**Background**

A supplier to builders of panel saws and machining lines needs a six-axis robot arm with a vacuum gripper for wood-based panels. It lifts boards from a stack, feeds a machine and stacks the finished parts. The machine builders fit the unit into their own lines and sometimes change the tool.

**Goals**

- Payload 180 kg, gripper included. Reach 2,702 mm from the swivel axis to the wrist centre.
- Boards from 1.8 × 0.7 m, up to 100 kg, carried flat or upright.
- Flat boards picked and set down 0.3 to 1.7 m above the floor, with the gripper's centre up to 2.2 m from the swivel axis, at stations all round the unit.
- A loaded quarter turn in 2 s.
- Repeatability within ±0.5 mm at the wrist.
- If the electricity fails, arm and board stay where they are. Positions survive three months switched off.
- Works cost below €45,000 without the control cabinet.

**Constraints**

- 250 units a year.
- Floor space 1.2 × 1.2 m on a concrete floor. At most 1,700 kg installed.
- Supply 400 V, 5 kW on average, from a separate cabinet, and air at 6 bar.
- Tool interface ISO 9409-1-125-6-M10.
- The machine builder needs 24 conductors and one air line partway along the arm.
- Indoors, 0 to 45 °C, in wood dust; IP54. The safety rules of ISO 10218-1 apply.
- The maker is a medium-sized machine works with sheet-metal, welding, turning, milling, grinding, gear-cutting, assembly and paint shops. It buys from iron and light-metal foundries, forges, plastics and rubber moulders, extruders, electronics assemblers and the usual drive and pneumatics suppliers.

## Design

**1. Height for a tall stack**

The cups end 351 mm beyond the flange, and the flange lies 225 mm from the wrist centre. A flat board 1.7 m up therefore puts the wrist centre at 2,276 mm.

The links are 325 mm forward to the shoulder, a 1,150 mm lower arm, and a forearm 1,225 mm long and 300 mm above the elbow. With the shoulder at its 76° limit, reach is 325 + 1,150 sin 76° + √(1,225² + 300²) = 2,702 mm.

Bolted to the floor, with its shoulder at 650 mm, the arm reaches 2.1 m out at that height, which is too short. A 620 mm pedestal gives 2.5 m there, and 2.5 m at 0.3 m height.

A concrete-filled column would add about 0.287 m³ × 2,400 = 690 kg and break the mass limit. The column is therefore hollow: two halves bent from 10 mm S235 and welded between plates. The top is milled after welding, and two pins locate the robot.

**2. Overhang at the floor and the swivel**

At full reach, weight and payload ask an estimated 10.2 kN m about the shoulder. The shoulder's 325 mm offset adds an estimated 630 kg × 9.81 × 0.325 = 2.0 kN m. About the edge of the 1,020 mm floor plate, the total weight resists only 1,620 × 9.81 × 0.51 = 8.1 kN m, so ten M16 anchors must hold the unit down. At rest the three furthest share (10.2 + 2.0 − 8.1) / 0.98 = 4.2 kN; what stops add, and what the buyer's concrete bears, has to be worked out.

The swivel reducer's two angular-contact bearings carry the arm. A separate slewing ring would duplicate them. The reducer supplier must confirm the 12.2 kN m static moment.

**3. All-round swivel with lines through the middle**

Nine lines rise through an 80 mm bore on the axis. The motor stands beside it and drives through a 26:72 spur pair ahead of a 69:1 cycloidal reducer. Tooth play is 0.2 mm at 144 mm radius; divided by 69, it gives 0.05 mm at full reach. Behind the reducer it would give 3.8 mm.

A fixed stop would cost about 5° each way: half of 24 + 28 mm, at 298 mm radius. A lever that the turret pushes over to either wall allows the full ±180°.

**4. Holding up the shoulder**

The shoulder reducer is rated at 4.9 kN m, against 10.2. A unit of twice the rating would add cost and width. A gas spring instead gives 25 kN × 0.26 m = 6.5 kN m at full reach and leaves 3.7. At 50° it gives 22.9 kN × 0.211 m = 4.8 of an estimated 9.05 kN m. Filled at 20 °C, it gives 273/293 of that at 0 °C, 4.5, and leaves 4.55; one of 22 kN would leave 5.1, over the rating. The margin is thin, so motor current must be measured through the forward swing. From upright to 18° back, the spring pushes the arm further back; beyond that it helps to lift it, but with only about 3.0 kN m at the 60° limit. A loaded arm stretched backward there would exceed the rating, so the controller bars that pose.

**5. A light outer arm**

Three wrist motors at the wrist would put 3 × 6.2 kg of active parts 1.26 m from the elbow, or 230 N m. They sit behind the elbow housing and drive three nested shafts.

The forearm tube stands still, with the roll reducer at its front, 228 mm from the wrist centre. At the tube's root that lever would be 935 mm and, with the gripper hanging down, the load would bend the reducer's bearings four times as hard.

Elbow housing, forearm and tilting housing are A356, heat-treated to T6. Base, turret and lower arm are ductile iron. So is the wrist body: at its neck, 100 mm over an 86 mm bore, 2,500 N m of peak torque from the bend axis gives 56 MPa in bending before the load's own lever is added. That is high for cast aluminium under repeated stops.

From 0 to 45 °C the forearm grows about 0.33 mm more than its steel shafts. The bend and twist shafts are therefore located at the wrist and float at the rear, so the bevel gears keep their shimmed setting.

**6. What each axis needs and gets**

Rated torque is the lesser of motor and reducer; peak is 2.5 times that.

| Axis | Rated, N m | Need |
|---|---|---|
| Swivel | 3,140 | about 2.7 t m² at full reach with the gripper down; 7,850 N m peak gives 2.9 rad/s² |
| Shoulder | 4,900 | up to 4,550 leaning forward at 0 °C with the gripper down |
| Elbow | 3,720 | 3,300 with 180 kg hanging below the wrist |
| Roll, bend | 1,000 each | 920 before the wrist's own weight: 130 kg at 576 mm and the 50 kg gripper at about 375 mm; whether the 80 left carry that weight must be calculated |
| Twist | 620 | enough for a 130 kg upright board 480 mm off centre |

With the forearm level, a 100 kg board held upright asks about 3,700 N m of the elbow, and the full 180 kg asks 4,200. That miss stays open; a larger reducer would load the shoulder further, where the full load held upright already asks up to 4,550 + 920 = 5,470 N m. Will the buyer let the controller bar such poses? Otherwise both axes need larger reducers.

Two motor sizes serve all six axes, 5.5 kW and 1.8 kW, which limits tooling and spares. Their spring-applied brakes give 50 and 12 N m. At the shoulder that is 50 × 201 = 10 kN m.

**7. A gripper for leaking boards**

Nine 112 mm cups and two of 70 mm have 964 cm² of area. At 0.5 bar of vacuum they pull 4.8 kN, against 0.98 kN for a 100 kg board. Upright and swung at full reach, with friction 0.5 and twofold safety, it needs 2 × 100 × (√(9.81² + (2.9 × 3.28)²) / 0.5 + 2.13² × 3.28) = 8.4 kN at the peak speed of 2.13 rad/s. While a board is held, the controller therefore caps the swivel at 1.1 rad/s and 1.92 rad/s², and draws upright boards to within 2.2 m of its axis before they swing. One large pump circuit would lose vacuum everywhere when one cup leaks. Eight ejectors feed at most two suction points each. They are normally open, so they keep drawing without electricity while air lasts.

The frame is slotted aluminium profile. A welded frame would fix the cup positions; here they slide to suit another board. A foam pad on its own air cylinder serves one corner.

**8. Lines, dust and remembered positions**

The motor harness loops round the turret, climbs a rail beside the lower arm and ends at the elbow, where a plate carries the machine builder's sockets. No motor cable passes the wrist. Where they flex, gripper air and signals run in an 80 mm corrugated hose with a 400 mm spring retractor. While it is fitted, roll and twist together are limited to one turn.

Lip seals and O-rings close motors and grease rooms. The base's cable room has 2 mm gaskets under its covers and sealant under its foot. Its water runs into the pedestal and out through two filtered drain plugs; an open slot 14 mm high would let wood dust in. Each encoder counts turns on battery power. The battery board is to have two sockets, so that a new pack is plugged in before the old one is pulled. Each needs a diode, as a lithium pack charged by the other may burst. Sockets and diodes aren't in the model yet.

**9. Making 250 a year**

- Large housings: sand-cast, then milled or turned. Patterns suit this volume; dies of this size would not pay back.
- Sheet brackets and flat covers: laser-cut, bent where needed, and coated.
- Spur gears: 16MnCr5, hobbed, case-hardened and ground in the bore. The flanks stay as hobbed, with 0.05 module of play.
- Shafts: turned, with ground seats. The twist shaft has a hardened front stub for its needle bearings.
- Motor frames: sawn from one extrusion per size.
- Bought: reducers, stators, rotors, brakes, bearings, bevel gears, gas spring, retractor, cups and ejectors.

**10. Assembly and service**

1. Weld, mill and paint the pedestal, screw in its drain plugs and anchor it. Build the six motors on the bench.
2. Join base, swivel reducer and turret; close the grease pan from below; set the unit on its pins.
3. Fit the cable tube and swivel motor, then the shoulder drive, lower arm and gas spring.
4. Add the elbow, forearm and roll reducer. The roll shaft enters from the rear; the wrist body brings the other two from the front.
5. Fit wheels, motor plate and wrist motors. Shim the bevel gears and close the wrist.
6. Lay the harness, fit gripper and hose, grease, run in and set the zeros.

For service, the battery sits behind a four-screw hatch, each motor unbolts with its connectors once its axis is propped, and the wrist's two gear cartridges draw out whole.

**11. Check against the brief**

- Reach: met, 2,702 mm.
- Payload 180 kg: by estimate within rated torque over the brief's working heights with the gripper facing down; missed for continuous upright holding with the forearm level, and at the elbow housing's neck (see below).
- Boards: cups and foam pad span 1,681 × 605 mm, so the smallest board covers them. A 100 kg board held upright takes about 3,700 of the elbow's 3,720 N m with the forearm level: to be tested. Dipped 14°, the forearm puts the wrist 36 mm further out and adds 9.81 × 150 × 0.036 = 53 N m: missed there by estimate, so the elbow needs a larger reducer unless the buyer lets that pose be barred. At the shoulder, a level forearm with this board takes 4,550 + 9.81 × (100 × 0.576 + 50 × 0.375 − 30 × 2.11) = 4,680 of 4,900 N m at 0 °C: to be tested. Grip on porous board: to be tested.
- Working heights and all-round stations: met, 2.5 m against 2.2 at both height limits, and ±180°.
- Quarter turn: 2 s calculated with a board, to be tested; missed with a 100 kg board upright at full reach, which is drawn in first. At peak torque it would take 2√(1.57/2.9) = 1.5 s, but ask more of the cups than they have. Capped at 1.1 rad/s, a 2 s turn needs 1.1 / (2 − 1.57/1.1) = 1.92 rad/s². The cups then hold the upright board only within 2.2 m of the swivel axis, at 2 × 100 × (√(9.81² + (1.92 × 2.2)²) / 0.5 + 1.1² × 2.2) = 4.8 kN, which is all they have. A flat one there takes 2 × 100 × (9.81 + √((1.92 × 2.2)² + (1.1² × 2.2)²) / 0.5) = 4.0 kN. Upright at full reach, the capped turn needs 5.5 kN: either the gripper gets a seventh more cup area, or the buyer must agree to the drawing in.
- Repeatability: to be tested.
- Holding without electricity: to be tested while air lasts; missed once it runs out, as the compressor may stop too. The ejectors need an air reservoir with a check valve, sized to hold a board until it can be supported, and a pressure switch that has it set down while the drives still run. If each ejector blows about the 65 l/min that it draws, eight use 8 × 65 / 2 = 260 l of reservoir a minute between 6 and 4 bar, so it must stand by the control cabinet. Before it can be sized, the buyer must say how long a board takes to be supported. In mid-swing the swivel's brake stops the arm with 50 × 69 × 72/26 = 9.6 kN m, harder than its drive can; the grip on an upright board, and the swivel reducer with its peak of 7.85 kN m, must be calculated for that too.
- Three months switched off: 5.2 Ah at an estimated 0.9 mA gives about eight; to be tested.
- Floor space: met, 1,020 mm square of 1,200. Mass: met, an estimated 1,490 kg of 1,700.
- Supply: 400 V and 6 bar met; 5 kW average to be tested.
- Tool interface and builder's lines: met, with six M10 on a 125 mm circle, and 24 conductors and one air line at the elbow.
- IP54: to be tested. Gaskets, sealant and drain plugs of IP66 close the base's cable room.
- Temperature range and ISO 10218-1: to be tested.
- Cost: not costed, so not shown to be below €45,000; parts and labour must be priced before release. Two motor sizes, sand castings, the gas spring and profile frame serve it.

The elbow housing's neck has a rear wall up to 24 mm thick, with an estimated 113 MPa at peak torque against a yield of 165; it needs a load test. That is twice the stress called high for the wrist body, and a break would drop forearm and board. The payload is therefore missed there: how thick the neck must be to bear repeated stops without fatigue has to be worked out. That may add 10 kg and 0.1 kN m at the shoulder, which with an upright board would then take 4.68 + 0.1 = 4.8 of its rated 4.9 kN m at 0 °C, for the motor-current test to confirm. The drum's lower rim on the motor side may hold a shrinkage void, so the first castings are X-rayed there. A shoulder stop at full speed crushes its polyurethane buffers, which must then be replaced. Whether the iron lugs behind them stop the loaded arm is still to be calculated.

The model below lacks the thicker neck, the air reservoir and the battery board's sockets and diodes. These, the pricing, the open calculations and the buyer's answers hold up its release.

design.py (build123d, millimetres) builds the pieces and their assembly, and ends with product, the parts list, where each made piece names the folder of its shop programs. Its other words: bodies: what moves as one, the first standing still; joins: how the copies of a body hold; joints: a tree, each at 0 in the pose drawn; stops: copies that meet at the end of a range; loops: pins that close a linkage; couples: gears, screws, belts and cables; followers: pushed along until they touch; cables: drawn only; order: each copy with the way it comes from, and how far; show: about six seconds of the product at work; stands: false if it is held, hung or bolted down; mounted: what a wall, door or bench holds; pushed: stays until it is moved on; yearly: how many are made in a year; spec: the ratings, loads, sizes and flows of such a product; drives: what moves each axis; tools: tool points with their payload; tolerances: datums, sizes and fits that matter, by piece. Part 1 of 6:

FILE: design.py
"""Six-axis handling arm (180 kg, 2702 mm) on a pedestal, with a vacuum panel gripper.

Each link has its own frame: X forward, Y to the robot's left, Z up, with the lower arm upright and the forearm level."""
import math
from collections import defaultdict
from contextlib import contextmanager
from functools import cache
from typing import NamedTuple

from build123d import *


# ---------------------------------------------------------------- axes
PEDESTAL_H = 620
SHOULDER_X, SHOULDER_Z = 325, 650
ARM_LENGTH = 1150
FOREARM_Z, FOREARM_LENGTH = 300, 1225
FLANGE_X = 225
POSE = dict(swivel=-26.4, shoulder=15.6, elbow=-1, roll=40, bend=49.5, twist=-40.3)
RANGE = dict(swivel=(-180, 180), shoulder=(-60, 76), elbow=(-86, 90), roll=(-360, 360), bend=(-130, 130), twist=(-360, 360))
SPEED = dict(swivel=125, shoulder=115, elbow=125, roll=182, bend=175, twist=265)

# ---------------------------------------------------------------- standards and shop allowances
PITCH = {3: 0.5, 4: 0.7, 5: 0.8, 6: 1, 8: 1.25, 10: 1.5, 12: 1.75, 16: 2, 20: 2.5}
CLEARANCE = {3: 3.4, 4: 4.5, 5: 5.5, 6: 6.6, 8: 9, 10: 11, 12: 13.5, 16: 17.5, 20: 22}  # ISO 273
CAP_HEAD = {3: (5.5, 2.5), 4: (7, 3), 5: (8.5, 4), 6: (10, 5), 8: (13, 6), 10: (16, 8), 12: (18, 10), 16: (24, 14), 20: (30, 17)}  # ISO 4762: head, key
BUTTON_HEAD = {5: (9.5, 2.75, 3), 6: (10.5, 3.3, 4), 8: (14, 4.4, 5), 10: (17.5, 5.5, 6)}  # ISO 7380: head, height, key
NUT = {6: (10, 5.2), 8: (13, 6.8)}  # ISO 4032: flats, height
COUNTERBORE = {4: 8, 5: 10, 6: 11, 8: 15, 10: 18, 12: 20}
KEY = {5: (5, 3), 6: (6, 3.5), 8: (7, 4), 10: (8, 5)}  # DIN 6885, by width: height, depth in the shaft
G18, G14 = (9.73, 0.907), (13.16, 1.337)  # ISO 228 pipe threads: diameter, pitch
GREASE_THREAD = (10, 1)
GROOVE = {1.5: (2, 1.15), 2: (2.6, 1.5), 3: (4, 2.3)}  # ISO 3601-2, in a face, by the cord: width, depth
STOCK = 3  # on cast faces that are machined
SHIM = {15: 21, 17: 24, 20: 28, 40: 50}  # DIN 988, by the bore
PILOT_PLAY, REGISTER_PLAY = 0.05, 0.15  # on small spigots, and on those of the reducers and the forearm
CLOSE_PLAY = 0.02  # on the registers that set a motor's gear to its mate
PRESS, BEARING_PRESS = 0.02, 0.02  # PRESS is for needle cups and keyed hubs; a hub is warmed to 150 C and slides on to its shoulder
STATOR_SHRINK = 0.08  # the frame is warmed to 150 C
BACKLASH, BEVEL_BACKLASH = 0.025, 0.02  # off each tooth, times the module

X, Y, Z = Vector(1, 0, 0), Vector(0, 1, 0), Vector(0, 0, 1)
CUT = Mode.SUBTRACT


# ---------------------------------------------------------------- features
def facing(origin, z, x=None):
    return Plane(origin, x or (Y if abs(z.X) > 0.99 else X), z)


def level(plane, z, side=1):
    """The parallel plane at z, looking to that side."""
    return Plane(plane.from_local_coords((0, 0, z)), plane.x_dir, plane.z_dir * side)


def polar(r, angle):
    return r * math.cos(math.radians(angle)), r * math.sin(math.radians(angle))


def ring(count, circle, start=0):
    return [polar(circle / 2, start + 360 * k / count) for k in range(count)]


def clusters(count, circle, angles, start=0):
    return [polar(circle / 2, start + 360 * k / count + a) for k in range(count) for a in angles]


def corners(x, y, at=(0, 0)):
    return [(at[0] + i * x, at[1] + j * y) for i, j in ((1, 1), (-1, 1), (-1, -1), (1, -1))]


def clipped(x, y, clip):
    """A rectangle of half sizes x and y with its corners cut off."""
    return [(x, y - clip), (x - clip, y), (clip - x, y), (-x, y - clip), (-x, clip - y), (clip - x, -y), (x - clip, -y), (x, clip - y)]


class Round(NamedTuple):
    """A turned shape. outer and inner run z, diameter, z, diameter ... z; a pair of diameters is a cone. Edges are chamfered."""
    outer: tuple
    inner: tuple = ()
    edge: float = 0.5

    def outline(self):
        chain = lambda steps: [((d[i] if isinstance(d, tuple) else d) / 2, steps[k + 2 * i]) for k in range(0, len(steps) - 2, 2) for d in [steps[k + 1]] for i in (0, 1)]
        low, high, bore = self.outer[0], self.outer[-1], chain(self.inner)[::-1]
        top = [(0, high)] + ([(0, bore[0][1])] if bore else []) if not bore or bore[0][1] < high else []
        bottom = ([(0, bore[-1][1])] if bore else []) + [(0, low)] if not bore or bore[-1][1] > low else []
        raw = chain(self.outer) + top + bore + bottom
        raw = [Vector(*p) for k, p in enumerate(raw) if p != raw[k - 1]]
        out = []
        for k, p in enumerate(raw):
            a, b = raw[k - 1] - p, raw[(k + 1) % len(raw)] - p
            size = min(self.edge, a.length / 2.5, b.length / 2.5)
            square = p.X > 0 and size > 0.25 and a.normalized().cross(b.normalized()).Z < -0.99
            out += [p + a.normalized() * size, p + b.normalized() * size] if square else [p]
        return [(round(p.X, 4), round(p.Y, 4)) for p in out]


def revolved(shape, plane=Plane.XY, mode=Mode.ADD):
    """Revolves a Round, or a list of (radius, z), about the plane's z."""
    points = shape.outline() if isinstance(shape, Round) else shape
    sketch = Face(Wire.make_polygon([plane.from_local_coords((r, 0, z)) for r, z in points]))
    revolve(sketch, Axis(plane.origin, plane.z_dir), mode=mode)


def barrel(plane, d, z0, z1, mode=Mode.ADD, at=((0, 0),), edge=0, top=None):
    """A cylinder at each spot, or a cone that ends in the diameter top; edge rounds its rims."""
    solid = Solid.make_cone(d / 2, top / 2, z1 - z0) if top else Solid.make_cylinder(d / 2, z1 - z0)
    solid = solid.fillet(edge, solid.edges().filter_by(GeomType.CIRCLE)) if edge else solid
    add([plane.location * Pos(x, y, z0) * solid for x, y in at], mode=mode)


def prism(plane, points, z0, z1, r=0, mode=Mode.ADD, taper=0, edge=0):
    """Extrudes an outline with corners of radius r; edge rounds its far rim."""
    sketch = Face(Wire.make_polygon([(x, y, 0) for x, y in points]))
    sketch = sketch if sketch.normal_at().Z > 0 else Face(Wire.make_polygon([(x, y, 0) for x, y in points[::-1]]))
    sketch = sketch.fillet_2d(r, sketch.vertices()) if r else sketch
    solid = Solid.extrude_taper(sketch, Z * (z1 - z0), taper) if taper else Solid.extrude(sketch, Z * (z1 - z0))
    solid = solid.fillet(edge, solid.faces().sort_by(Axis.Z)[-1].edges()) if edge else solid
    add(plane.location * Pos(0, 0, z0) * solid, mode=mode)


def slab(x, y, z, r=0, plane=Plane.XY, **more):
    """A box between pairs of coordinates."""
    prism(plane, [(x[0], y[0]), (x[1], y[0]), (x[1], y[1]), (x[0], y[1])], *z, r, **more)


def hexagon(flats):
    return ring(6, flats / math.cos(math.pi / 6))


class Holes(NamedTuple):
    """Like holes in one face, whose z points out of the metal. With a pitch they are tapped; sink is a counterbore (diameter, depth)."""
    face: Plane
    spots: list
    d: float
    depth: float
    pitch: float = 0
    blind: bool = False
    sink: tuple = (0, 0)
    reamed: bool = False
    point: float = 140  # of the drill

    def core(self):
        return round((self.d - self.pitch) * 20) / 20 if self.pitch else self.d

    def drilled(self):
        return self.depth + (3 * self.pitch if self.blind else 0)

    def seats(self, lift=0):
        return [self.face.location * Pos(x, y, lift - self.sink[1]) for x, y in self.spots]

    def threads(self):
        ends = lambda x, y, z: list(self.face.from_local_coords((x, y, z)))
        return [{"male": False, "d": self.d, "pitch": self.pitch, "from": ends(x, y, -self.sink[1]), "to": ends(x, y, -self.depth)} for x, y in self.spots]


def holes(plane, z, side, spots, d, depth, **more):
    return Holes(level(plane, z, side), [(x, y * side) for x, y in spots], d, depth, **more)


def tapped(plane, z, side, spots, m, depth, blind=True):
    d, pitch = m if isinstance(m, tuple) else (m, PITCH[m])
    return holes(plane, z, side, spots, d, depth, pitch=pitch, blind=blind)


def spot_faced(plane, z, side, spots, depth):
    """The port of a grease plug, M10x1, in a cast wall."""
    return tapped(plane, z, side, spots, GREASE_THREAD, depth, False)._replace(sink=(18, 1.5))


def clear(plane, z, side, spots, m, depth, sunk=0):
    return holes(plane, z, side, spots, CLEARANCE[m], depth, sink=(COUNTERBORE[m], sunk) if sunk else (0, 0))


def drill(*sets):
    for h in sets:
        r, core, end, over = h.d / 2, h.core() / 2, -h.drilled(), 0.02
        mouth = [(h.sink[0] / 2, 12), (h.sink[0] / 2, -h.sink[1]), (r, -h.sink[1])] if h.sink[0] else [(r, over)]
        floor = ([(r, -h.depth), (core, -h.depth)] if h.pitch else []) + [(core, end), (0, end - core * math.tan(math.radians(90 - h.point / 2)))] if h.blind else [(r, end - over), (0, end - over)]
        tool = Solid.revolve(Face(Wire.make_polygon([(x, 0, z) for x, z in [(0, mouth[0][1]), *mouth, *floor]])), 360, Axis.Z)
        add([h.face.location * Pos(x, y) * tool for x, y in h.spots], mode=CUT)


class Seat(NamedTuple):
    """A machined place on a casting: a bore with its floor, or without wall a face only. size: a diameter or (length, width); hole: what is open in the floor; lead: the chamfer of a fit."""
    floor: Plane
    size: object
    height: float
    hole: float = 0
    wall: bool = True
    lead: float = 0
    stock: float = STOCK


def seat(plane, z, side, size, height, hole=0, lead=0):
    return Seat(level(plane, z, side), size, height, hole, True, lead)


def faced(plane, z, side, size, hole=0, height=2 * STOCK, stock=STOCK):
    return Seat(level(plane, z, side), size, height, hole, False, stock=stock)


def machine(*seats):
    for s in seats:
        if isinstance(s.size, tuple):
            slab((-s.size[0] / 2, s.size[0] / 2), (-s.size[1] / 2, s.size[1] / 2), (0, s.height), plane=s.floor, mode=CUT)
        else:
            r, top = s.size / 2, s.height
            rim = [(r, top - s.lead), (r + s.lead, top), (r + s.lead, top + 0.01)] if s.lead else [(r, top + 0.01)]
            revolved([(0, 0), (r, 0), *rim, (0, top + 0.01)], s.floor, CUT)


class Groove(NamedTuple):
    """The groove of an O-ring in a face, whose z points out of the metal."""
    face: Plane
    circle: float
    cord: float


def groove(g):
    width, depth = GROOVE[g.cord]
    revolved(Round((-depth, g.circle + width, 0), (-depth, g.circle - width, 0), 0), g.face, CUT)


def keyseat(d, width, z0, z1):
    """The seat of a round-ended key in a shaft along z, on its +x side."""
    with BuildSketch(Plane.YZ.offset(d / 2 - KEY[width][1]), mode=Mode.PRIVATE) as sketch:
        with Locations((0, (z0 + z1) / 2)):
            SlotOverall(z1 - z0, width, rotation=90)
    extrude(Plane.YZ.offset(d / 2 - KEY[width][1]) * sketch.sketch_local, amount=width * 2, dir=X, mode=CUT)


def keyway_depth(d, width):
    return round(d / 2 + KEY[width][0] - KEY[width][1] + 0.3, 1)


def keyway(d, width, z0, z1):
    slab((0, keyway_depth(d, width)), (-width / 2, width / 2), (z0, z1), mode=CUT)


class Strip(NamedTuple):
    """Folded sheet: the middle line of its section in XY, its width along z."""
    line: list
    t: float
    width: tuple

    def radius(self):
        return 1.5 * self.t

    def folds(self):
        """For each bend: where it starts and ends on the middle line, its centre and its angle (positive to the left)."""
        points, out, r = [Vector(*p) for p in self.line], [], self.radius() + self.t / 2
        for a, p, b in zip(points, points[1:], points[2:]):
            u, v = (p - a).normalized(), (b - p).normalized()
            angle = math.atan2(u.cross(v).Z, u.dot(v))
            back = r * math.tan(abs(angle) / 2)
            out.append((p - u * back, p + v * back, p - u * back + Z.cross(u) * math.copysign(r, angle), angle))
        return out


def folded(strip):
    points, sides = [Vector(*p) for p in strip.line], []
    for way in (strip.t / 2, -strip.t / 2):
        last, edges = points[0] + Z.cross((points[1] - points[0]).normalized()) * way, []
        for a, b, centre, angle in strip.folds():
            r = (a - centre).length - math.copysign(1, angle) * way
            arc = [centre + (p - centre).normalized() * r for p in (a, (a + b) / 2, b)]
            edges += [Edge.make_line(last, arc[0]), Edge.make_three_point_arc(*arc)]
            last = arc[2]
        sides.append(edges + [Edge.make_line(last, points[-1] + Z.cross((points[-1] - points[-2]).normalized()) * way)])
    ends = [Edge.make_line(sides[0][k] @ -k, sides[1][k] @ -k) for k in (0, -1)]
    extrude(Pos(0, 0, strip.width[0]) * Face(Wire(sides[0] + sides[1] + ends)), amount=strip.width[1] - strip.width[0], dir=Z)


class Plate(NamedTuple):
    """Flat sheet on z = 0: outline, corner radius, thickness, and windows (outline, radius)."""
    outline: list
    r: float
    t: float
    windows: tuple = ()


class Gear(NamedTuple):
    module: float
    teeth: int
    width: float
    bore: float
    key: int = 0

    def blank(self):
        return Round((0, self.module * (self.teeth + 2), self.width), (0, self.bore, self.width))


def tooth_outline(gear):
    """Involute teeth of 20 degrees, one of them on +x."""
    m, pitch_r = gear.module, gear.module * gear.teeth / 2
    base, root, tip = pitch_r * math.cos(math.radians(20)), pitch_r - 1.25 * m, pitch_r + m
    involute = lambda r: math.tan(a := math.acos(min(1, base / r))) - a
    half = lambda r: math.degrees((math.pi / 2 - BACKLASH) * m / (2 * pitch_r) + involute(pitch_r) - involute(r))
    start, flare, edges = max(base, root), 0.05 * m, []  # the foot of a tooth flares
    for k in range(gear.teeth):
        at = lambda r, side, step=0: Vector(*polar(r, 360 * (k + step) / gear.teeth + side * (half(r) + math.degrees(flare / r) * (r < start))))
        for side in (-1, 1):
            edges += [Edge.make_three_point_arc(at(a, side), at((a + b) / 2, side), at(b, side)) for a, b in ((start, pitch_r), (pitch_r, tip))]
            edges += [Edge.make_line(at(root, side), at(start, side))] if start > root else []
        edges += [Edge.make_line(at(tip, -1), at(tip, 1)), Edge.make_line(at(root, 1), at(root, -1, 1))]
    return Face(Wire(edges))


# ---------------------------------------------------------------- lofted bodies
def quarters(x, y0, y1, z0, z1, n, middle=None):
    """The outline across X at x, y0 to y1 wide and z0 to z1 high, with its crowns at y = middle. n: 2 an ellipse, 3 full, 5 nearly square; four if the quarters differ, from upper left to lower left."""
    y, z, out = (y0 + y1) / 2 if middle is None else middle, (z0 + z1) / 2, []
    turns = [Vector(x, *p) for p in ((y1, z), (y1, z1), (y, z1), (y0, z1), (y0, z), (y0, z0), (y, z0), (y1, z0), (y1, z))]
    for k, power in enumerate(n if isinstance(n, tuple) else [n] * 4):
        (a, corner, b), pull = turns[2 * k:2 * k + 3], (8 * 2 ** (-1 / power) - 4) / 3
        out.append(Edge.make_bezier(a, a + (corner - a) * pull, b + (corner - b) * pull, b))
    return out


def body(rows, at=Plane.XY):
    """A smooth solid along X through rows (x, y0, y1, z0, z1, n, middle); at: where X, Y and Z lie."""
    return Solid.make_loft([at * Wire(quarters(*row)) for row in rows])


def flank(stations, rows, wall=0):
    """All that lies to the right of a curved side. Each row is a height and the side's y there, at the stations along X."""
    sections = []
    for z, *across in rows:
        side = [Vector(x, y - wall, z) for x, y in zip(stations, across)]
        back = [side[-1], Vector(stations[-1], -100, z), Vector(stations[0], -100, z), side[0]]
        sections.append(Wire([Edge.make_spline(side, parameters=sorted(stations)), *(Edge.make_line(a, b) for a, b in zip(back, back[1:]))]))
    return Solid.make_loft(sections)


def belt(circles, y, wall=0):
    """A side view at y, drawn clockwise round circles (x, z, radius); a negative radius is a hollow, and a radius alone is an arc that touches both its neighbours."""
    rounds = []
    for before, this, after in zip(circles[-1:] + circles, circles, circles[1:] + circles[:1]):
        if not isinstance(this, tuple):
            (a, ra), (b, rb) = ((Vector(c[0], c[1]), abs(this - c[2])) for c in (before, after))
            u, span = (b - a).normalized(), (b - a).length
            along = (ra ** 2 - rb ** 2 + span ** 2) / (2 * span)
            this = *tuple(a + u * along - Z.cross(u) * math.copysign(math.sqrt(ra ** 2 - along ** 2), this))[:2], this
        rounds.append((Vector(this[0], this[1]), this[2] - wall))
    normals, edges, on = [], [], lambda p: Vector(p.X, y, p.Y)
    for (a, ra), (b, rb) in zip(rounds, rounds[1:] + rounds[:1]):
        u, lean = (b - a).normalized(), round((ra - rb) / (b - a).length, 9)
        normals.append(u * lean + Z.cross(u) * math.sqrt(1 - lean ** 2))
    for (a, ra), (b, rb), first, last in zip(rounds, rounds[1:] + rounds[:1], normals[-1:] + normals, normals):
        edges.append(Edge.make_tangent_arc(on(a + first * ra), (first.Y, 0, -first.X), on(a + last * ra)))
        if (a + last * ra - b - last * rb).length > 0.01:
            edges.append(Edge.make_line(on(a + last * ra), on(b + last * rb)))
    return Face(Wire(edges))


def rim_of(part, side):
    """The edges of the part's largest face that looks to that side."""
    return max((f for f in part.faces() if f.normal_at().dot(side) > 0.8), key=lambda f: f.area).edges()


# ---------------------------------------------------------------- servo motors: z = 0 is the mounting face, the shaft points to -z
class Motor(NamedTuple):
    name: str
    square: float
    corner: float
    flange_t: float
    spigot: float
    bolt_circle: float
    bolt: int
    frame_end: float
    land: float
    stator_d: float
    gap_d: float
    stack: tuple
    rotor_bore: float
    shaft_d: float
    shaft_end: float
    collar: float  # z of the shoulder behind the shaft's nose
    spacer: tuple  # diameter, length
    end_screw: int
    key: tuple
    seal_d: float
    front: tuple
    rear: tuple
    shield_t: float
    tie: int
    tie_r: float
    brake: tuple
    cover_d: float
    cap_d: float
    torque: float
    watts: int  # at 1500 rpm
    connector: tuple  # name, amperes, thread, flats, bore, the plug's diameter
    o_ring: Groove
    brake_key: tuple  # width, length

    def rear_z(self):
        return self.frame_end + self.shield_t - 4 - self.rear[3]

    def brake_z(self):
        return self.frame_end + self.shield_t + 2

    def brake_end(self):
        return self.brake_z() + self.brake[1]

    def ties(self):
        return ring(4, 2 * self.tie_r, TIE_ANGLE)

    def lead(self):
        return (self.brake[0] + self.cover_d) / 4 - 3


B6003, B6004, B6013, B6204, B6205 = ("6003", 17, 35, 10), ("6004", 20, 42, 12), ("6013", 65, 100, 18), ("6204", 20, 47, 14), ("6205", 25, 52, 15)
B6206, B6208, B6808, B6812 = ("6206", 30, 62, 16), ("6208", 40, 80, 18), ("6808", 40, 52, 7), ("6812", 60, 78, 10)
B22208 = ("22208", 40, 80, 23)
# The insides of the motors
LARGE = Motor("Main", square=180, corner=230, flange_t=18, spigot=114.3, bolt_circle=200, bolt=12, frame_end=165, land=42, stator_d=156, gap_d=104, stack=(44, 142),
              rotor_bore=46, shaft_d=35, shaft_end=-72, collar=-6, spacer=(50, 29), end_screw=10, key=(10, -69, -35), seal_d=52, front=B6208, rear=B6206, shield_t=12, tie=6, tie_r=85.5, brake=(120, 34, 25, 50), cover_d=158, cap_d=84,
              torque=35, watts=5500, connector=("Large power", 60, (25, 1.5), 30, 19, 34), o_ring=Groove(level(Plane.XY, 0, -1), 123, 3), brake_key=(8, 20))
SMALL = Motor("Wrist", square=130, corner=165, flange_t=14, spigot=110, bolt_circle=145, bolt=8, frame_end=125, land=30, stator_d=112, gap_d=70, stack=(35, 108),
              rotor_bore=30, shaft_d=20, shaft_end=-70, collar=-17, spacer=(32, 19), end_screw=6, key=(6, -68, -18), seal_d=35, front=B6205, rear=B6204, shield_t=10, tie=4, tie_r=62, brake=(82, 28, 17, 12), cover_d=114, cap_d=76,
              torque=11.5, watts=1800, connector=("Power", 30, (20, 1.5), 24, 15, 27), o_ring=Groove(level(Plane.XY, 0, -1), 112.3, 1.5), brake_key=(5, 14))
SPIGOT_H, FRONT_BEARING_Z, TIE_ANGLE, EARTH_ANGLE = 4, 7, 20, 42
COVER_FLANGE_T, COVER_WALL, CAP_H = 6, 5, 28
ENCODER_D, ENCODER_POSTS, ENCODER_POST_H, BOARD_T = 62, [(0, 24), (0, -24)], 12, 1.6
SIGNAL_CONNECTOR = ("Encoder", 2, (12, 1), 15, 8, 17)
TORQUE_CONSTANT = 1.5  # N m/A of both windings: 363 V between the lines at 4000 rpm
STATOR_PIN, STATOR_PIN_DEPTH = (6, 12), 4


def motor_rounds(m):
    (_, bore, out, wide), (_, rear_bore, rear_out, rear_wide), shield_top = m.front, m.rear, m.frame_end + m.shield_t
    inside, pilot, rim, step = m.cover_d - 2 * COVER_WALL, m.stator_d - PILOT_PLAY, m.bolt_circle - CAP_HEAD[m.bolt][0] - 1, m.brake_end() + 4
    shoulder = FRONT_BEARING_Z + wide
    return dict(
        flange=Round((-SPIGOT_H, m.spigot - CLOSE_PLAY, 0, m.corner, m.flange_t, pilot, m.flange_t + 3, out + 14, shoulder + 2), (-SPIGOT_H, m.seal_d, 3, m.seal_d - 6, FRONT_BEARING_Z - 1, out - 7, FRONT_BEARING_Z, out, shoulder + 2)),
        shield=Round((m.rear_z() - 1, rear_out + 14, m.frame_end - 3, pilot, m.frame_end, rim, shield_top, inside - 2 * PILOT_PLAY, m.brake_z()), (m.rear_z() - 1, rear_out, m.rear_z() + rear_wide + 0.3, rear_out - 7, m.brake_z())),
        cover=Round((shield_top, rim, shield_top + COVER_FLANGE_T, m.cover_d, step + COVER_WALL, m.cap_d, step + COVER_WALL + CAP_H), (shield_top, inside, step, m.cap_d - 2 * COVER_WALL, step + CAP_H + 1)),
        spacer=Round((0, *m.spacer), (0, m.shaft_d + 0.1, m.spacer[1]), 0.3),
        shaft=Round((m.shaft_end, m.shaft_d, m.collar, bore, shoulder, bore + 8, m.stack[0], m.rotor_bore, m.stack[1], rear_bore + 6, m.rear_z(), rear_bore, m.brake_z() - 1, m.brake[2], m.brake_end() - 1, 12, m.brake_end() + 7)))


def motor_frame_outline(m):
    """The extrusion: four grooved lands that take the screws of flange and shield, and room for the flange bolts between them."""
    half, waist = m.square / 2, m.stator_d / 2 + 6
    grooves = [p for y in (-m.land / 3, m.land / 3) for p in ((half, y - 3), (half - 3, y - 2), (half - 3, y + 2), (half, y + 3))]
    foot = math.sqrt(waist ** 2 - m.land ** 2) + 1
    quarter = [(foot, -m.land), (half - 3, -m.land), (half, 3 - m.land), *grooves, (half, m.land - 3), (half - 3, m.land), (foot, m.land), polar(waist, 45)]
    return [(round(x * c - y * s, 2), round(x * s + y * c, 2)) for c, s in ((1, 0), (0, 1), (-1, 0), (0, -1)) for x, y in quarter]


def motor_holes(m):
    top, brake_spots = m.frame_end + m.shield_t, ring(3, m.brake[0] - 14, 60)
    return dict(
        bolts=clear(Plane.XY, m.flange_t, 1, ring(4, m.bolt_circle, 45), m.bolt, m.flange_t),
        ties=clear(Plane.XY, 0, -1, m.ties(), m.tie, m.flange_t, sunk=m.flange_t - 8),
        frame_front=tapped(Plane.XY, m.flange_t, -1, m.ties(), m.tie, 2 * m.tie + 3),
        frame_rear=tapped(Plane.XY, m.frame_end, 1, m.ties(), m.tie, 2 * m.tie + 3),
        shield=clear(Plane.XY, top, 1, m.ties(), m.tie, m.shield_t),
        lead=holes(Plane.XY, m.brake_z(), 1, [(m.lead(), 0)], 8, m.shield_t + 5),
        earth=tapped(Plane.XY, m.brake_z(), 1, [polar(m.lead() + 0.5, EARTH_ANGLE)], 4, 8),
        brake=tapped(Plane.XY, m.brake_z(), 1, brake_spots, m.tie, m.shield_t + 5, False),
        brake_body=clear(Plane.XY, m.brake_end(), 1, brake_spots, m.tie, m.brake[1], sunk=0)._replace(sink=(CAP_HEAD[m.tie][0] + 1, m.tie)),
        posts=tapped(Plane.XY, m.brake_end(), 1, ENCODER_POSTS, 3, 8),
        cover=clear(Plane.XY, top + COVER_FLANGE_T, 1, m.ties(), m.tie, COVER_FLANGE_T),
        power=tapped(facing((0, 0, (top + COVER_FLANGE_T + m.brake_end() + 9) / 2), X), m.cover_d / 2, 1, [(0, 0)], m.connector[2], COVER_WALL + 2, False),
        pin=holes(facing((0, 0, sum(m.stack) / 2), X), m.square / 2, 1, [(0, 0)], STATOR_PIN[0], (m.square - m.stator_d) / 2 + 0.5, reamed=True),
        shaft_end=tapped(Plane.XY, m.shaft_end, -1, [(0, 0)], m.end_screw, 2.2 * m.end_screw),
        signal=tapped(facing((0, 0, m.brake_end() + 22), X), m.cap_d / 2, 1, [(0, 0)], SIGNAL_CONNECTOR[2], COVER_WALL + 1.5, False))


# ---------------------------------------------------------------- cycloidal reducers: z = 0 is the carrier's face, the body lies along +z
class Reducer(NamedTuple):
    name: str
    torque: int  # N m, rated
    ratio: float
    kg: float
    plane: Plane
    carrier_d: float
    case_d: float
    length: float
    flange: tuple  # diameter, from z, to z
    case_spots: list
    case_m: int
    carrier_spots: list
    carrier_m: int
    hole_d: float
    input: Round
    input_key: tuple = ()  # shaft diameter, width, from z, to z
    case_tapped: bool = False
    through: bool = False
    on_motor: bool = False  # the motor's shaft carries the input gear
    ring_d: float = 0  # of the O-ring in the carrier's face
    seated: int = 2  # the face of the flange that lies on the casting

    def case_holes(self):
        t = self.flange[2] - self.flange[1]
        return tapped(Plane.XY, self.flange[2], 1, self.case_spots, self.case_m, t, False) if self.case_tapped else clear(Plane.XY, self.flange[1], -1, self.case_spots, self.case_m, t)

    def carrier_holes(self):
        return clear(Plane.XY, self.length, 1, self.carrier_spots, self.carrier_m, self.length) if self.through else tapped(Plane.XY, 0, -1, self.carrier_spots, self.carrier_m, round(0.26 * self.length, 1), False)

    def case_groove(self):
        return Groove(level(Plane.XY, self.flange[self.seated], 2 * self.seated - 3), self.case_d + 6, 2)

    def carrier_groove(self):
        return Groove(level(Plane.XY, 0, -1), self.ring_d, 2)

    def crank_r(self):
        return (self.hole_d + self.carrier_d) / 4 * 0.95

    def planet_r(self):
        return min(self.crank_r() - self.hole_d / 2 + 0.5, self.carrier_d / 2 - self.crank_r() - 2)


PILOT_DEPTH, CASE_START = 4, 7
SWIVEL_MOTOR_Z, SHOULDER_MOTOR_Y, ELBOW_MOTOR_Y = 430, 145, 112
SWIVEL_WHEEL, SWIVEL_PINION = Gear(4, 72, 32, 110), Gear(4, 26, 38, LARGE.shaft_d - PRESS, 10)
SWIVEL_WHEEL_Z, SWIVEL_WHEEL_SPOTS = 362, ring(8, 140)
SWIVEL = Reducer("Swivel", 3140, 69, 105, facing((0, 0, 302), -Z), 400, 436, 134, (490, 62, 87), ring(16, 462, 11.25), 12, clusters(3, 346, (-17, -6, 6, 17), 60), 16, 130,
                 Round((-70, 110 - PILOT_PLAY, -60, 160, -40, 128, 132), (-70, 96, 132)), through=True, ring_d=380)
SHOULDER = Reducer("Shoulder", 4900, 201, 57, facing((SHOULDER_X, 112, SHOULDER_Z), -Y), 272, 292, 122, (338, 42, 72), clusters(3, 314, [11 * k - 38.5 for k in range(8)], 50), 12,
                   clusters(4, 228, (-21, -7, 7, 21)), 16, 54, Round((-24, 52, 122), (-24, LARGE.shaft_d, 39, 11, 59, 18, 122)), (LARGE.shaft_d, 10, -24, 39), case_tapped=True, on_motor=True, ring_d=140)
ELBOW = Reducer("Elbow", 3720, 185, 36, facing((0, -30, 0), Y), 212, 236, 110, (280, 54, 78), ring(24, 258, 7.5), 10, clusters(3, 172, (-32, -16, 0, 16, 32), 90) + clusters(3, 126, (-11, 11), 90), 12, 54,
                Round((30, 52, 134), (30, 18, 50, 11, 70, LARGE.shaft_d, 134)), (LARGE.shaft_d, 10, 70, 134), on_motor=True, ring_d=105)
ROLL = Reducer("Roll", 1000, 81, 12, facing((997, 0, FOREARM_Z), -X), 164, 186, 72, (232, 16, 32), ring(16, 210, 11.25), 8, clusters(2, 142, (-25.5, -8.5, 8.5, 25.5), 90), 10, 74,
               Round((10, 72, 72), (10, 60, 72)), (60, 5, 10, 72), ring_d=104)
BEND = Reducer("Bend", 1000, 81, 9.5, facing((0, -100, 0), -Y), 132, 156, 72, (200, 44, 60), ring(12, 180, 15), 8, clusters(3, 102, (-19, 0, 19), 60), 10, 42,
               Round((-64, 40, -42, 48, -2, 40, 70)), (40, 5, -59, -47), through=True, ring_d=122, seated=1)
TWIST = Reducer("Twist", 620, 57, 7, facing((205, 0, 0), -X), 140, 158, 58, (196, 16, 30), ring(12, 178, 15), 8, clusters(3, 100, (-39, -13, 13, 39), 30), 8, 34,
                Round((6, 32, 58, 15, 74)), (15, 5, 60.5, 72.5), ring_d=60)
REDUCERS = (SWIVEL, SHOULDER, ELBOW, ROLL, BEND, TWIST)
SWIVEL_WHEEL_THREADS = tapped(Plane.XY, -60, -1, SWIVEL_WHEEL_SPOTS, 8, 20, False)
PAN_SCREWS = ring(12, 422, 15)
PAN_THREADS, PAN_GROOVE = tapped(Plane.XY, SWIVEL.length - 2, 1, PAN_SCREWS, 6, 13, False), Groove(level(Plane.XY, SWIVEL.length - 2), 408, 2)

# ---------------------------------------------------------------- pedestal
FLOOR_HALF, FLOOR_CLIP, FLOOR_T = 510, 95, 20
TOP_HALF, TOP_CLIP, TOP_T, TOP_STOCK = 408, 48, 23, 2  # the top is milled flat after welding
COLUMN_X, COLUMN_Y, COLUMN_CLIP, COLUMN_T = 350, 380, 60, 10
ANCHORS = corners(375, 468) + corners(460, 385) + [(0, 468), (0, -468)]
ANCHOR_M, ANCHOR_H, JACKS = 16, 100, corners(418, 427)
FOOT_BOLTS = corners(236, 214) + corners(275, 163)
FOOT_PINS, FOOT_PIN = [(180, 228), (-180, -228)], (12, 12, 16, 13)  # DIN 6321: shank, its length, head, its length
FLOOR_PLATE = Plate(clipped(FLOOR_HALF, FLOOR_HALF, FLOOR_CLIP), 6, FLOOR_T)
TOP_PLATE = Plate(clipped(TOP_HALF, TOP_HALF, TOP_CLIP), 6, TOP_T, ((corners(110, 110), 100),))  # water runs through it from the base into the column
COLUMN_LINE = clipped(COLUMN_X - COLUMN_T / 2, COLUMN_Y - COLUMN_T / 2, COLUMN_CLIP)
COLUMN = Strip([(0, COLUMN_LINE[1][1]), COLUMN_LINE[1], COLUMN_LINE[0], COLUMN_LINE[7], COLUMN_LINE[6], (0, COLUMN_LINE[6][1])], COLUMN_T, (0, PEDESTAL_H - FLOOR_T - TOP_T))
HOLES = {"Floor plate": dict(anchors=holes(Plane.XY, FLOOR_T, 1, ANCHORS, 22, FLOOR_T), jacks=tapped(Plane.XY, FLOOR_T, 1, JACKS, 16, FLOOR_T, False)),
         "Top plate": dict(foot=tapped(Plane.XY, TOP_T, 1, FOOT_BOLTS, 20, TOP_T, False), pins=holes(Plane.XY, TOP_T, 1, FOOT_PINS, FOOT_PIN[0], TOP_T, reamed=True)), "Column half": dict(drain=tapped(facing((COLUMN_X, 0, 25), X), 0, 1, [(0, 0)], (20, 1.5), COLUMN_T, False))}
SEATS = {}

# ---------------------------------------------------------------- base
FOOT_FRONT, FOOT_REAR, FOOT_HALF, FOOT_T = 312, -440, 260, 43
DRUM_D, DRUM_H, BASE_H, BASE_WALL = 508, 198, 215, 16
NOSE_HALF, NOSE_H, BOX_FRONT, BOX_H, BOX_NECK = 126, 196, -312, 222, 125
COVER_T, REAR_T = 3, 6
FRONT_FACE, REAR_FACE = facing((FOOT_FRONT, 0, 106), X), facing((FOOT_REAR, 0, 118), -X, -Y)
FRONT_WINDOW, REAR_WINDOW = (92, 56), (205, 66)
FRONT_SCREWS, REAR_SCREWS = corners(108, 54) + [(0, 72), (0, -72)], corners(222, 60) + corners(90, 82)
BOX_WALL = 18
# The swivel's stop: a lever in a block on the base, which the turret's dog pushes over to either wall. It ends the swivel 1.6 degrees past 180. Its sizes
STOP_PIVOT, STOP_BLOCK, STOP_SWING, STOP_PIN = facing((-298, 0, 238), X), (32, 74, 294), 31, (12, 60)  # block: half length, half width, top
LEVER_W, LEVER_L, LEVER_T, DOG_W, DOG_Z = 28, 83, 25, 24, 299
STOP_LEVER = Plate([(side * x, y) for side in (1, -1) for x, y in ((8, -LEVER_W / 2), (LEVER_W / 2, -8), (LEVER_W / 2, LEVER_L))[::side]], 2, LEVER_T)
HOLES["Stop lever"] = dict(pivot=holes(Plane.XY, LEVER_T, 1, [(0, 0)], STOP_PIN[0] + 0.2, LEVER_T))
STOP_SLOT = [(side * y, z) for side in (1, -1) for y, z in ((10, -21), (21, -10), *[((LEVER_W / 2 + 0.1 + h * math.sin(a)) / math.cos(a), h) for a in [math.radians(STOP_SWING)] for h in (8, 62)])[::side]]
SEATS["Base"] = {
    "foot": faced(Plane.XY, 0, -1, (2 * FOOT_FRONT + 24, 2 * FOOT_HALF + 10), 400, stock=2 * STOCK),
    "reducer face": faced(Plane.XY, BASE_H, 1, DRUM_D - 10, SWIVEL.case_d - 10),
    "reducer seat": seat(Plane.XY, BASE_H - 54, 1, SWIVEL.case_d + REGISTER_PLAY, 54, SWIVEL.case_d + REGISTER_PLAY, 1),
    "front": faced(FRONT_FACE, 0, 1, (2 * FOOT_HALF + 10, 230), height=12),
    "rear": faced(REAR_FACE, 0, 1, (2 * FOOT_HALF + 10, 250), height=12)}
HOLES["Base"] = dict(foot=holes(Plane.XY, FOOT_T, 1, FOOT_BOLTS, 22, FOOT_T, sink=(40, 1)), case=tapped(SWIVEL.plane, SWIVEL.flange[2], -1, SWIVEL.case_spots, 12, 24),
                     front=tapped(FRONT_FACE, 0, 1, FRONT_SCREWS, 6, 12), rear=tapped(REAR_FACE, 0, 1, REAR_SCREWS, 6, 12),
                     earth=tapped(REAR_FACE, FOOT_REAR + BOX_WALL - BOX_FRONT, 1, [(-165, 30)], 6, 9),
                     pins=holes(Plane.XY, 0, -1, FOOT_PINS, FOOT_PIN[2], FOOT_PIN[3] + 3, blind=True, reamed=True, point=118),
                     stop=holes(STOP_PIVOT, -STOP_BLOCK[0], -1, [(0, 0)], STOP_PIN[0], 2 * STOP_BLOCK[0], reamed=True))
# The pan under the swivel reducer, with a trough for the heads of the carrier's screws
PAN_TOP, PAN_BOTTOM, PAN_D, PAN_PILOT, PAN_SEAL_Z = SWIVEL.plane.origin.Z - SWIVEL.length + 2, 140, 441, (SWIVEL.case_d, 12), 153
PAN_SECTION = [(50, PAN_SEAL_Z - 4), (65, PAN_SEAL_Z - 4), (70, 157), (141, 157), (146, PAN_BOTTOM - 1), (PAN_D / 2, PAN_BOTTOM - 1), (PAN_D / 2, PAN_TOP + STOCK), (201, PAN_TOP + STOCK),
               (201, 151), (198, 148), (155, 148), (150, 165), (50, 165)]
SEATS["Grease pan"] = {
    "underside": faced(Plane.XY, PAN_BOTTOM, -1, PAN_D + 4, 280),
    "rim": faced(Plane.XY, PAN_TOP, 1, PAN_D + 4, 396),
    "seal seat": seat(Plane.XY, PAN_SEAL_Z, 1, SWIVEL_WHEEL.bore, 12, 100, 0.5)}
HOLES["Grease pan"] = dict(rim=clear(Plane.XY, PAN_BOTTOM, -1, PAN_SCREWS, 6, PAN_TOP - PAN_BOTTOM), drain=tapped(Plane.XY, PAN_BOTTOM, -1, [(173, 0)], GREASE_THREAD, 8, False))
FRONT_COVER = Plate(corners(121, 84), 26, COVER_T)
HOLES["Front cover"] = dict(rim=clear(Plane.XY, COVER_T, 1, FRONT_SCREWS, 6, COVER_T))
# What the connector plate carries
MAIN_SOCKET_AT, MAIN_SOCKET_SCREWS, HATCH_AT = (-95, 0), (65, 16), (150, 0)  # the cut-out and holes of a heavy-duty connector, size 24B
USER_SOCKET_AT, AIR_INLET_AT, GRIPPER_SOCKET_AT, GRIPPER_AIR_AT = (10, 28), (10, -28), (52, 28), (52, -28)
BATTERY_BOARD, BATTERY_BOARD_POSTS, BATTERY_BOARD_AT, BATTERY_AT, HATCH_SCREWS = (70, 44), corners(30, 17), (0, 26), (0, -28), (56, 44)
CONNECTOR_PLATE = Plate(corners(236, 94), 14, REAR_T, ((corners(54, 17.5, MAIN_SOCKET_AT), 3), (corners(50, 54, HATCH_AT), 6)))
BATTERY_HATCH = Plate(corners(62, 62), 8, REAR_T)
BAR_POSTS, BAR_POST_L, BAR_T, BAR_ROW = [(-70, -52), (70, -52)], 150, 20, -22
HOLES["Connector plate"] = dict(rim=clear(Plane.XY, REAR_T, 1, REAR_SCREWS, 6, REAR_T), socket=tapped(Plane.XY, REAR_T, 1, corners(*MAIN_SOCKET_SCREWS, MAIN_SOCKET_AT), 4, REAR_T, False),
                                ports=holes(Plane.XY, REAR_T, 1, [USER_SOCKET_AT, AIR_INLET_AT, GRIPPER_SOCKET_AT, GRIPPER_AIR_AT], 20.5, REAR_T), posts=clear(Plane.XY, REAR_T, 1, BAR_POSTS, 6, REAR_T),
                                hatch=tapped(Plane.XY, REAR_T, 1, corners(*HATCH_SCREWS, HATCH_AT), 4, REAR_T, False), earth=tapped(Plane.XY, 0, -1, [(-185, 42)], 6, REAR_T, False))
HOLES["Battery hatch"] = dict(rim=clear(Plane.XY, REAR_T, 1, corners(*HATCH_SCREWS), 4, REAR_T), board=tapped(Plane.XY, 0, -1, corners(30, 17, BATTERY_BOARD_AT), 3, REAR_T, False),
                              battery=tapped(Plane.XY, 0, -1, [(x, BATTERY_AT[1]) for x in (-38, 38)], 4, REAR_T, False))
# The gaskets that keep dust out of the cable room
GASKET_T, GASKETS = 2, {}
for name, cover, window, spots, m in (("Front gasket", FRONT_COVER, (corners(*FRONT_WINDOW), 20), FRONT_SCREWS, 6), ("Connector gasket", CONNECTOR_PLATE, (corners(*REAR_WINDOW), 20), REAR_SCREWS, 6),
                                      ("Hatch gasket", BATTERY_HATCH, (corners(50, 54), 6), corners(*HATCH_SCREWS), 4)):
    GASKETS[name] = Plate(cover.outline, cover.r, GASKET_T, (window,))
    HOLES[name] = dict(rim=clear(Plane.XY, GASKET_T, 1, spots, m, GASKET_T))


class Run(NamedTuple):
    """A line through axis 1: its place on the connector plate, in the clamp bar, and in the cable tube."""
    d: float
    start: tuple
    lane: float
    spot: tuple


POWER_D, WRIST_POWER_D, SIGNAL_D, USER_D, AIR_D = 14, 9, 6, 9, 12
IN_SOCKET, IN_PORT = (lambda x, y: (MAIN_SOCKET_AT[0] + x, y, REAR_T - 16)), lambda spot: (*spot, REAR_T - 22)
RUNS = {"harness": Run(34, IN_SOCKET(0, 0), -65, (0, -14)),
        "swivel Power": Run(POWER_D, IN_SOCKET(28, 8), -38, (-14, 26)), "swivel Encoder": Run(SIGNAL_D, IN_SOCKET(43, 8), -26, (-24, 14)),
        "shoulder Power": Run(POWER_D, IN_SOCKET(28, -8), -14, (14, 26)), "shoulder Encoder": Run(SIGNAL_D, IN_SOCKET(43, -8), -2, (24, 14)),
        "user lead": Run(USER_D, IN_PORT(USER_SOCKET_AT), 9, (-28, -6)), "user air": Run(AIR_D, IN_PORT(AIR_INLET_AT), 24, (28, -6)),
        "gripper lead": Run(USER_D, IN_PORT(GRIPPER_SOCKET_AT), 39, (0, 30)), "gripper air": Run(AIR_D, IN_PORT(GRIPPER_AIR_AT), 54, (0, 13))}

# ---------------------------------------------------------------- turret
DECK_D, DECK_Z, SKIRT_D, TURRET_Z, HUMP_D, HUMP_Z = 524, (326, 385), 440, 298, 340, 414
SWIVEL_MOTOR_X = -SWIVEL_WHEEL.module * (SWIVEL_WHEEL.teeth + SWIVEL_PINION.teeth) / 2
SWIVEL_MOTOR, SHOULDER_MOTOR = facing((SWIVEL_MOTOR_X, 0, SWIVEL_MOTOR_Z), Z, -X), facing((SHOULDER_X, SHOULDER_MOTOR_Y, SHOULDER_Z), Y, -Z)
HUB_D, CHEEK_Y, CUP_D = 360, 108, 316
CHEEK_WALL, GEAR_ROOM_WALL = 13, 12
LOW_PIN, HIGH_PIN_Z, PIN_Y, PIN_D, PIN_DEPTH, PIN_SCREWS = (409, 391), 710, -97, 50, 70, ring(4, 74, 45)
LOW_PIN_FACE, HIGH_PIN_FACE = facing((LOW_PIN[0], PIN_Y, LOW_PIN[1]), -Y), facing((0, PIN_Y, HIGH_PIN_Z), -Y)
BOSS_D, CHEEK_EDGE = 164, 24
CHEEK_OUTLINE = [(SHOULDER_X, SHOULDER_Z, HUB_D / 2), -100, (*LOW_PIN, BOSS_D / 2), (290, 78, -250), (-60, 378, 50), 380, (20, 510, 165), 900]
CHEEK_X = (-200, 0, 180, 360, 540)
CHEEK_SIDE = [(290, 252, 270, 256, 210, 138), (430, 262, 281, 270, 236, 176), (570, 260, 282, 275, 248, 200), (710, 240, 264, 261, 238, 198), (850, 204, 230, 232, 216, 184)]
CHEEK_INSIDE = facing((200, CHEEK_Y - STOCK, 0), Vector(*polar(1, 80)), Z)  # it leans away from the swivel motor
LUG_X, LUG_Y, LUG_W = (268, -68), 296, 64
LUG_FACES = [facing((x, side * LUG_Y, 358), Y * side) for side in (1, -1) for x in LUG_X]
EYE_FACE, EYE_T, EYE_SPOTS = facing((SHOULDER_X, 135, SHOULDER_Z), Y), 22, [(38, -203), (-48, -200)]
STOP_ANGLE = 180 - math.degrees(math.atan2(LOW_PIN[0] - SHOULDER_X, SHOULDER_Z - LOW_PIN[1]))  # from upright, about the shoulder
STOP_HALF, STOP_R, STOP_Y, STOP_OVERRUN = 13, 199, 32, 2
CLAMP_POST = (-165, 165)
TUBE_D, TUBE_SPOTS, TUBE_FLANGE_D, TUBE_FLANGE_T, GROMMET_T = 90, ring(4, 112, 45), 130, 6, 14
LOOP_BRACKET_AT = (150, -215)
CHEEK_WINDOW, LEAD_HOLE = facing((20, 0, 540), Y), facing((214, 270, 462), Y)
INLET_R, INLET_WAY = HUB_D / 2 + 5, (Rot(0, 33, 0) * Pos(Z)).position  # the shoulder is greased from the motor's side, between its screws
SHOULDER_INLET = facing(Vector(SHOULDER_X, 127, SHOULDER_Z) + INLET_WAY * INLET_R, INLET_WAY, Y)
SEATS["Turret"] = {
    "skirt": faced(SWIVEL.plane, PILOT_DEPTH, 1, SKIRT_D + 2, SWIVEL.carrier_d + 2),
    "swivel carrier seat": seat(SWIVEL.plane, 0, 1, SWIVEL.carrier_d + REGISTER_PLAY, PILOT_DEPTH, 300, 1),
    "swivel motor face": faced(SWIVEL_MOTOR, 0, 1, (206, 206)),
    "swivel motor seat": seat(SWIVEL_MOTOR, -11, 1, LARGE.spigot, 11, LARGE.spigot, 1),
    "tube face": faced(Plane.XY, HUMP_Z, 1, 150, 80),
    "tube seat": seat(Plane.XY, HUMP_Z - 16, 1, TUBE_D + 0.2, 16, TUBE_D + 0.2),
    "bracket pad": faced(facing((*LOOP_BRACKET_AT, 0), Z), DECK_Z[1] + 5, 1, (110, 70)),
    "hub": faced(SHOULDER.plane, PILOT_DEPTH, 1, HUB_D + 4, SHOULDER.carrier_d - 10, height=4),
    "shoulder carrier seat": seat(SHOULDER.plane, 0, 1, SHOULDER.carrier_d + CLOSE_PLAY, PILOT_DEPTH, 104, 1),
    "shoulder motor face": faced(SHOULDER_MOTOR, 0, 1, 272, 104, height=10),
    "shoulder motor seat": seat(SHOULDER_MOTOR, -38, 1, LARGE.spigot, 38, LARGE.spigot, 1),
    "pin boss": faced(LOW_PIN_FACE, 0, 1, 150),
    "pin seat": seat(LOW_PIN_FACE, -PIN_DEPTH - 3, 1, PIN_D, PIN_DEPTH + 3, lead=1),
    **{f"lug {k + 1}": faced(f, 0, 1, (LUG_W + 12, 68)) for k, f in enumerate(LUG_FACES)}}
HOLES["Turret"] = dict(swivel=tapped(SWIVEL.plane, 0, 1, SWIVEL.carrier_spots, 16, 30), swivel_motor=tapped(SWIVEL_MOTOR, 0, 1, ring(4, LARGE.bolt_circle, 45), 12, 20),
                       tube=tapped(Plane.XY, HUMP_Z, 1, TUBE_SPOTS, 6, 16, False), bracket=tapped(facing((*LOOP_BRACKET_AT, 0), Z), DECK_Z[1] + 5, 1, [(-30, 0), (30, 0)], 8, 16),
                       shoulder=clear(SHOULDER.plane, SHOULDER.plane.origin.Y - SHOULDER_MOTOR_Y, -1, SHOULDER.carrier_spots, 16, SHOULDER_MOTOR_Y - SHOULDER.plane.origin.Y),
                       shoulder_motor=tapped(SHOULDER_MOTOR, 0, 1, ring(4, LARGE.bolt_circle, 45), 12, 20), eye=holes(EYE_FACE, EYE_T, 1, EYE_SPOTS, 16, EYE_T),
                       fixture=holes(Plane.XY, DECK_Z[1] + 1, 1, [*((x, 38 - LUG_Y) for x in LUG_X), CLAMP_POST], 9, 61),  # clamping holes
                       grease=spot_faced(Plane.XY, HUMP_Z - 2, 1, [(0, -120), (110, -50)], 14), pin=tapped(LOW_PIN_FACE, 0, 1, PIN_SCREWS, 6, 13),
                       inlet=tapped(SHOULDER_INLET, 0, 1, [(0, 0)], GREASE_THREAD, 10), grease_way=holes(SHOULDER_INLET, -10, 1, [(0, 0)], 9, INLET_R - 9 - LARGE.spigot / 2),
                       **{f"lug {k + 1}": tapped(f, 0, 1, [(0, 14), (0, -14)], 12, 20) for k, f in enumerate(LUG_FACES)})
CABLE_TUBE = Round((PAN_SEAL_Z - 5, TUBE_D, HUMP_Z, TUBE_FLANGE_D, HUMP_Z + TUBE_FLANGE_T), (PAN_SEAL_Z - 5, TUBE_D - 10, HUMP_Z + TUBE_FLANGE_T), 2)
HOLES["Cable tube"] = dict(flange=clear(Plane.XY, HUMP_Z + TUBE_FLANGE_T, 1, TUBE_SPOTS, 6, TUBE_FLANGE_T))
HOLES["Swivel wheel"] = dict(hub=clear(Plane.XY, SWIVEL_WHEEL.width, 1, SWIVEL_WHEEL_SPOTS, 8, SWIVEL_WHEEL.width, sunk=9))

# ---------------------------------------------------------------- lower arm
SHANK_Z, SHANK_EDGE, WAIST_Z, WAIST_R = (40, 1110), 34, 860, 450

SHANK_HALF = [(163, SHANK_Z[0]), (96, WAIST_Z), (119, SHANK_Z[1])]  # in the side view
SHANK_SIDES = [(-54, SHANK_Z[0]), (-88, WAIST_Z), (-88, SHANK_Z[1])], [(98, SHANK_Z[0]), (98, 590), (2, WAIST_Z), (2, SHANK_Z[1])]  # in the front view, right and left
ARM_WALL, HUB_Y, HEAD_D, HEAD_Y = 11, (-67, 104), 288, (-93, 8)
ON_ARM = facing((0, SHOULDER.plane.origin.Y, 0), -Y)
AT_HEAD = facing((0, ELBOW.plane.origin.Y, ARM_LENGTH), Y)
WINDOW_Z, WINDOW_D = 400, 110
PRINT_Z, PRINT_D, HEAD_PRINTS = 990, 34, ring(3, 242, 90)  # further core prints, which the elbow housing covers
RECESS, RECESS_D = facing((0, 14, HIGH_PIN_Z), Y), 124  # behind the balancer's pin
RECESS_EDGE = 24  # the recess's back is rounded, for an even wall
MARK_PADS = [((30, 10, 948), (15, 12), 14), ((-142, 98, 196), (16, 22), 50)]  # the pads for the home marks of elbow and shoulder: place, half sizes, height
FOLD_PAD, FOLD_PAD_D, FOLD_PAD_H = facing((118, -36, 900), X), (62, 54), 58  # the pad that the folded forearm would meet past its range; diameters at root and face
FOLD_CORE_D, FOLD_PAD_T = 36, 13  # the pad is cored out from the shank's hollow
RAIL_PADS, RAIL_PAD_X, RAIL_PAD_Y = (390, 690), -140, -30
RAIL_PAD_FACES = [facing((RAIL_PAD_X, RAIL_PAD_Y, z), -X) for z in RAIL_PADS]
# Three buffers each way bear the arm's unbalanced weight at up to 10 MPa, and stop it from a jog; a stop at speed crushes them, and the lug backs them up.
BUFFER_D, BUFFER_H, BUFFER_M, BUFFER_SPOTS = 30, 20, 8, [(-31, 0), (0, 0), (31, 0)]
BUFFER_FACES = [Plane((Rot(0, a, 0) * Pos(0, STOP_Y, STOP_R)).position - w * BUFFER_H, Y, w)
                for a, side in ((STOP_ANGLE - STOP_HALF - RANGE["shoulder"][1] - STOP_OVERRUN, 1), (STOP_ANGLE + STOP_HALF - RANGE["shoulder"][0] + STOP_OVERRUN, -1))
                for w in [(Rot(0, a, 0) * Pos(side, 0, 0)).position]]
HUB_OUT, HUB_IN = SHOULDER.plane.origin.Y - HUB_Y[0], SHOULDER.plane.origin.Y - HUB_Y[1]
SEATS["Lower arm"] = {
    "inner hub face": faced(ON_ARM, HUB_IN, -1, HUB_D + 6, SHOULDER.flange[0] - 10, height=8, stock=4),
    "reducer recess": seat(ON_ARM, SHOULDER.flange[2], -1, SHOULDER.flange[0] + 2, SHOULDER.flange[2] - HUB_IN, 284, 1),
    "reducer seat": seat(ON_ARM, SHOULDER.flange[2] + 15, -1, SHOULDER.case_d + REGISTER_PLAY, 15, SHOULDER.case_d - 8, 1),
    "inner head face": faced(AT_HEAD, HEAD_Y[1] - AT_HEAD.origin.Y, 1, HEAD_D + 6, 230, height=8, stock=4),
    "elbow recess": seat(AT_HEAD, PILOT_DEPTH, 1, ELBOW.case_d + 6, HEAD_Y[1] - AT_HEAD.origin.Y - PILOT_DEPTH, 200),
    "carrier seat": seat(AT_HEAD, 0, 1, ELBOW.carrier_d + REGISTER_PLAY, PILOT_DEPTH, 92, 1),
    "outer hub face": faced(ON_ARM, HUB_OUT, 1, HUB_D + 6, height=8, stock=6),
    "outer head face": faced(AT_HEAD, HEAD_Y[0] - AT_HEAD.origin.Y, -1, HEAD_D + 6, height=8, stock=5),
    "pin boss": faced(HIGH_PIN_FACE, 0, 1, 150, stock=2 * STOCK),
    "pin seat": seat(HIGH_PIN_FACE, -PIN_DEPTH - 8, 1, PIN_D, PIN_DEPTH + 8, lead=1),
    **{f"pad {k + 1}": faced(f, 0, 1, (90, 72)) for k, f in enumerate(RAIL_PAD_FACES)}}
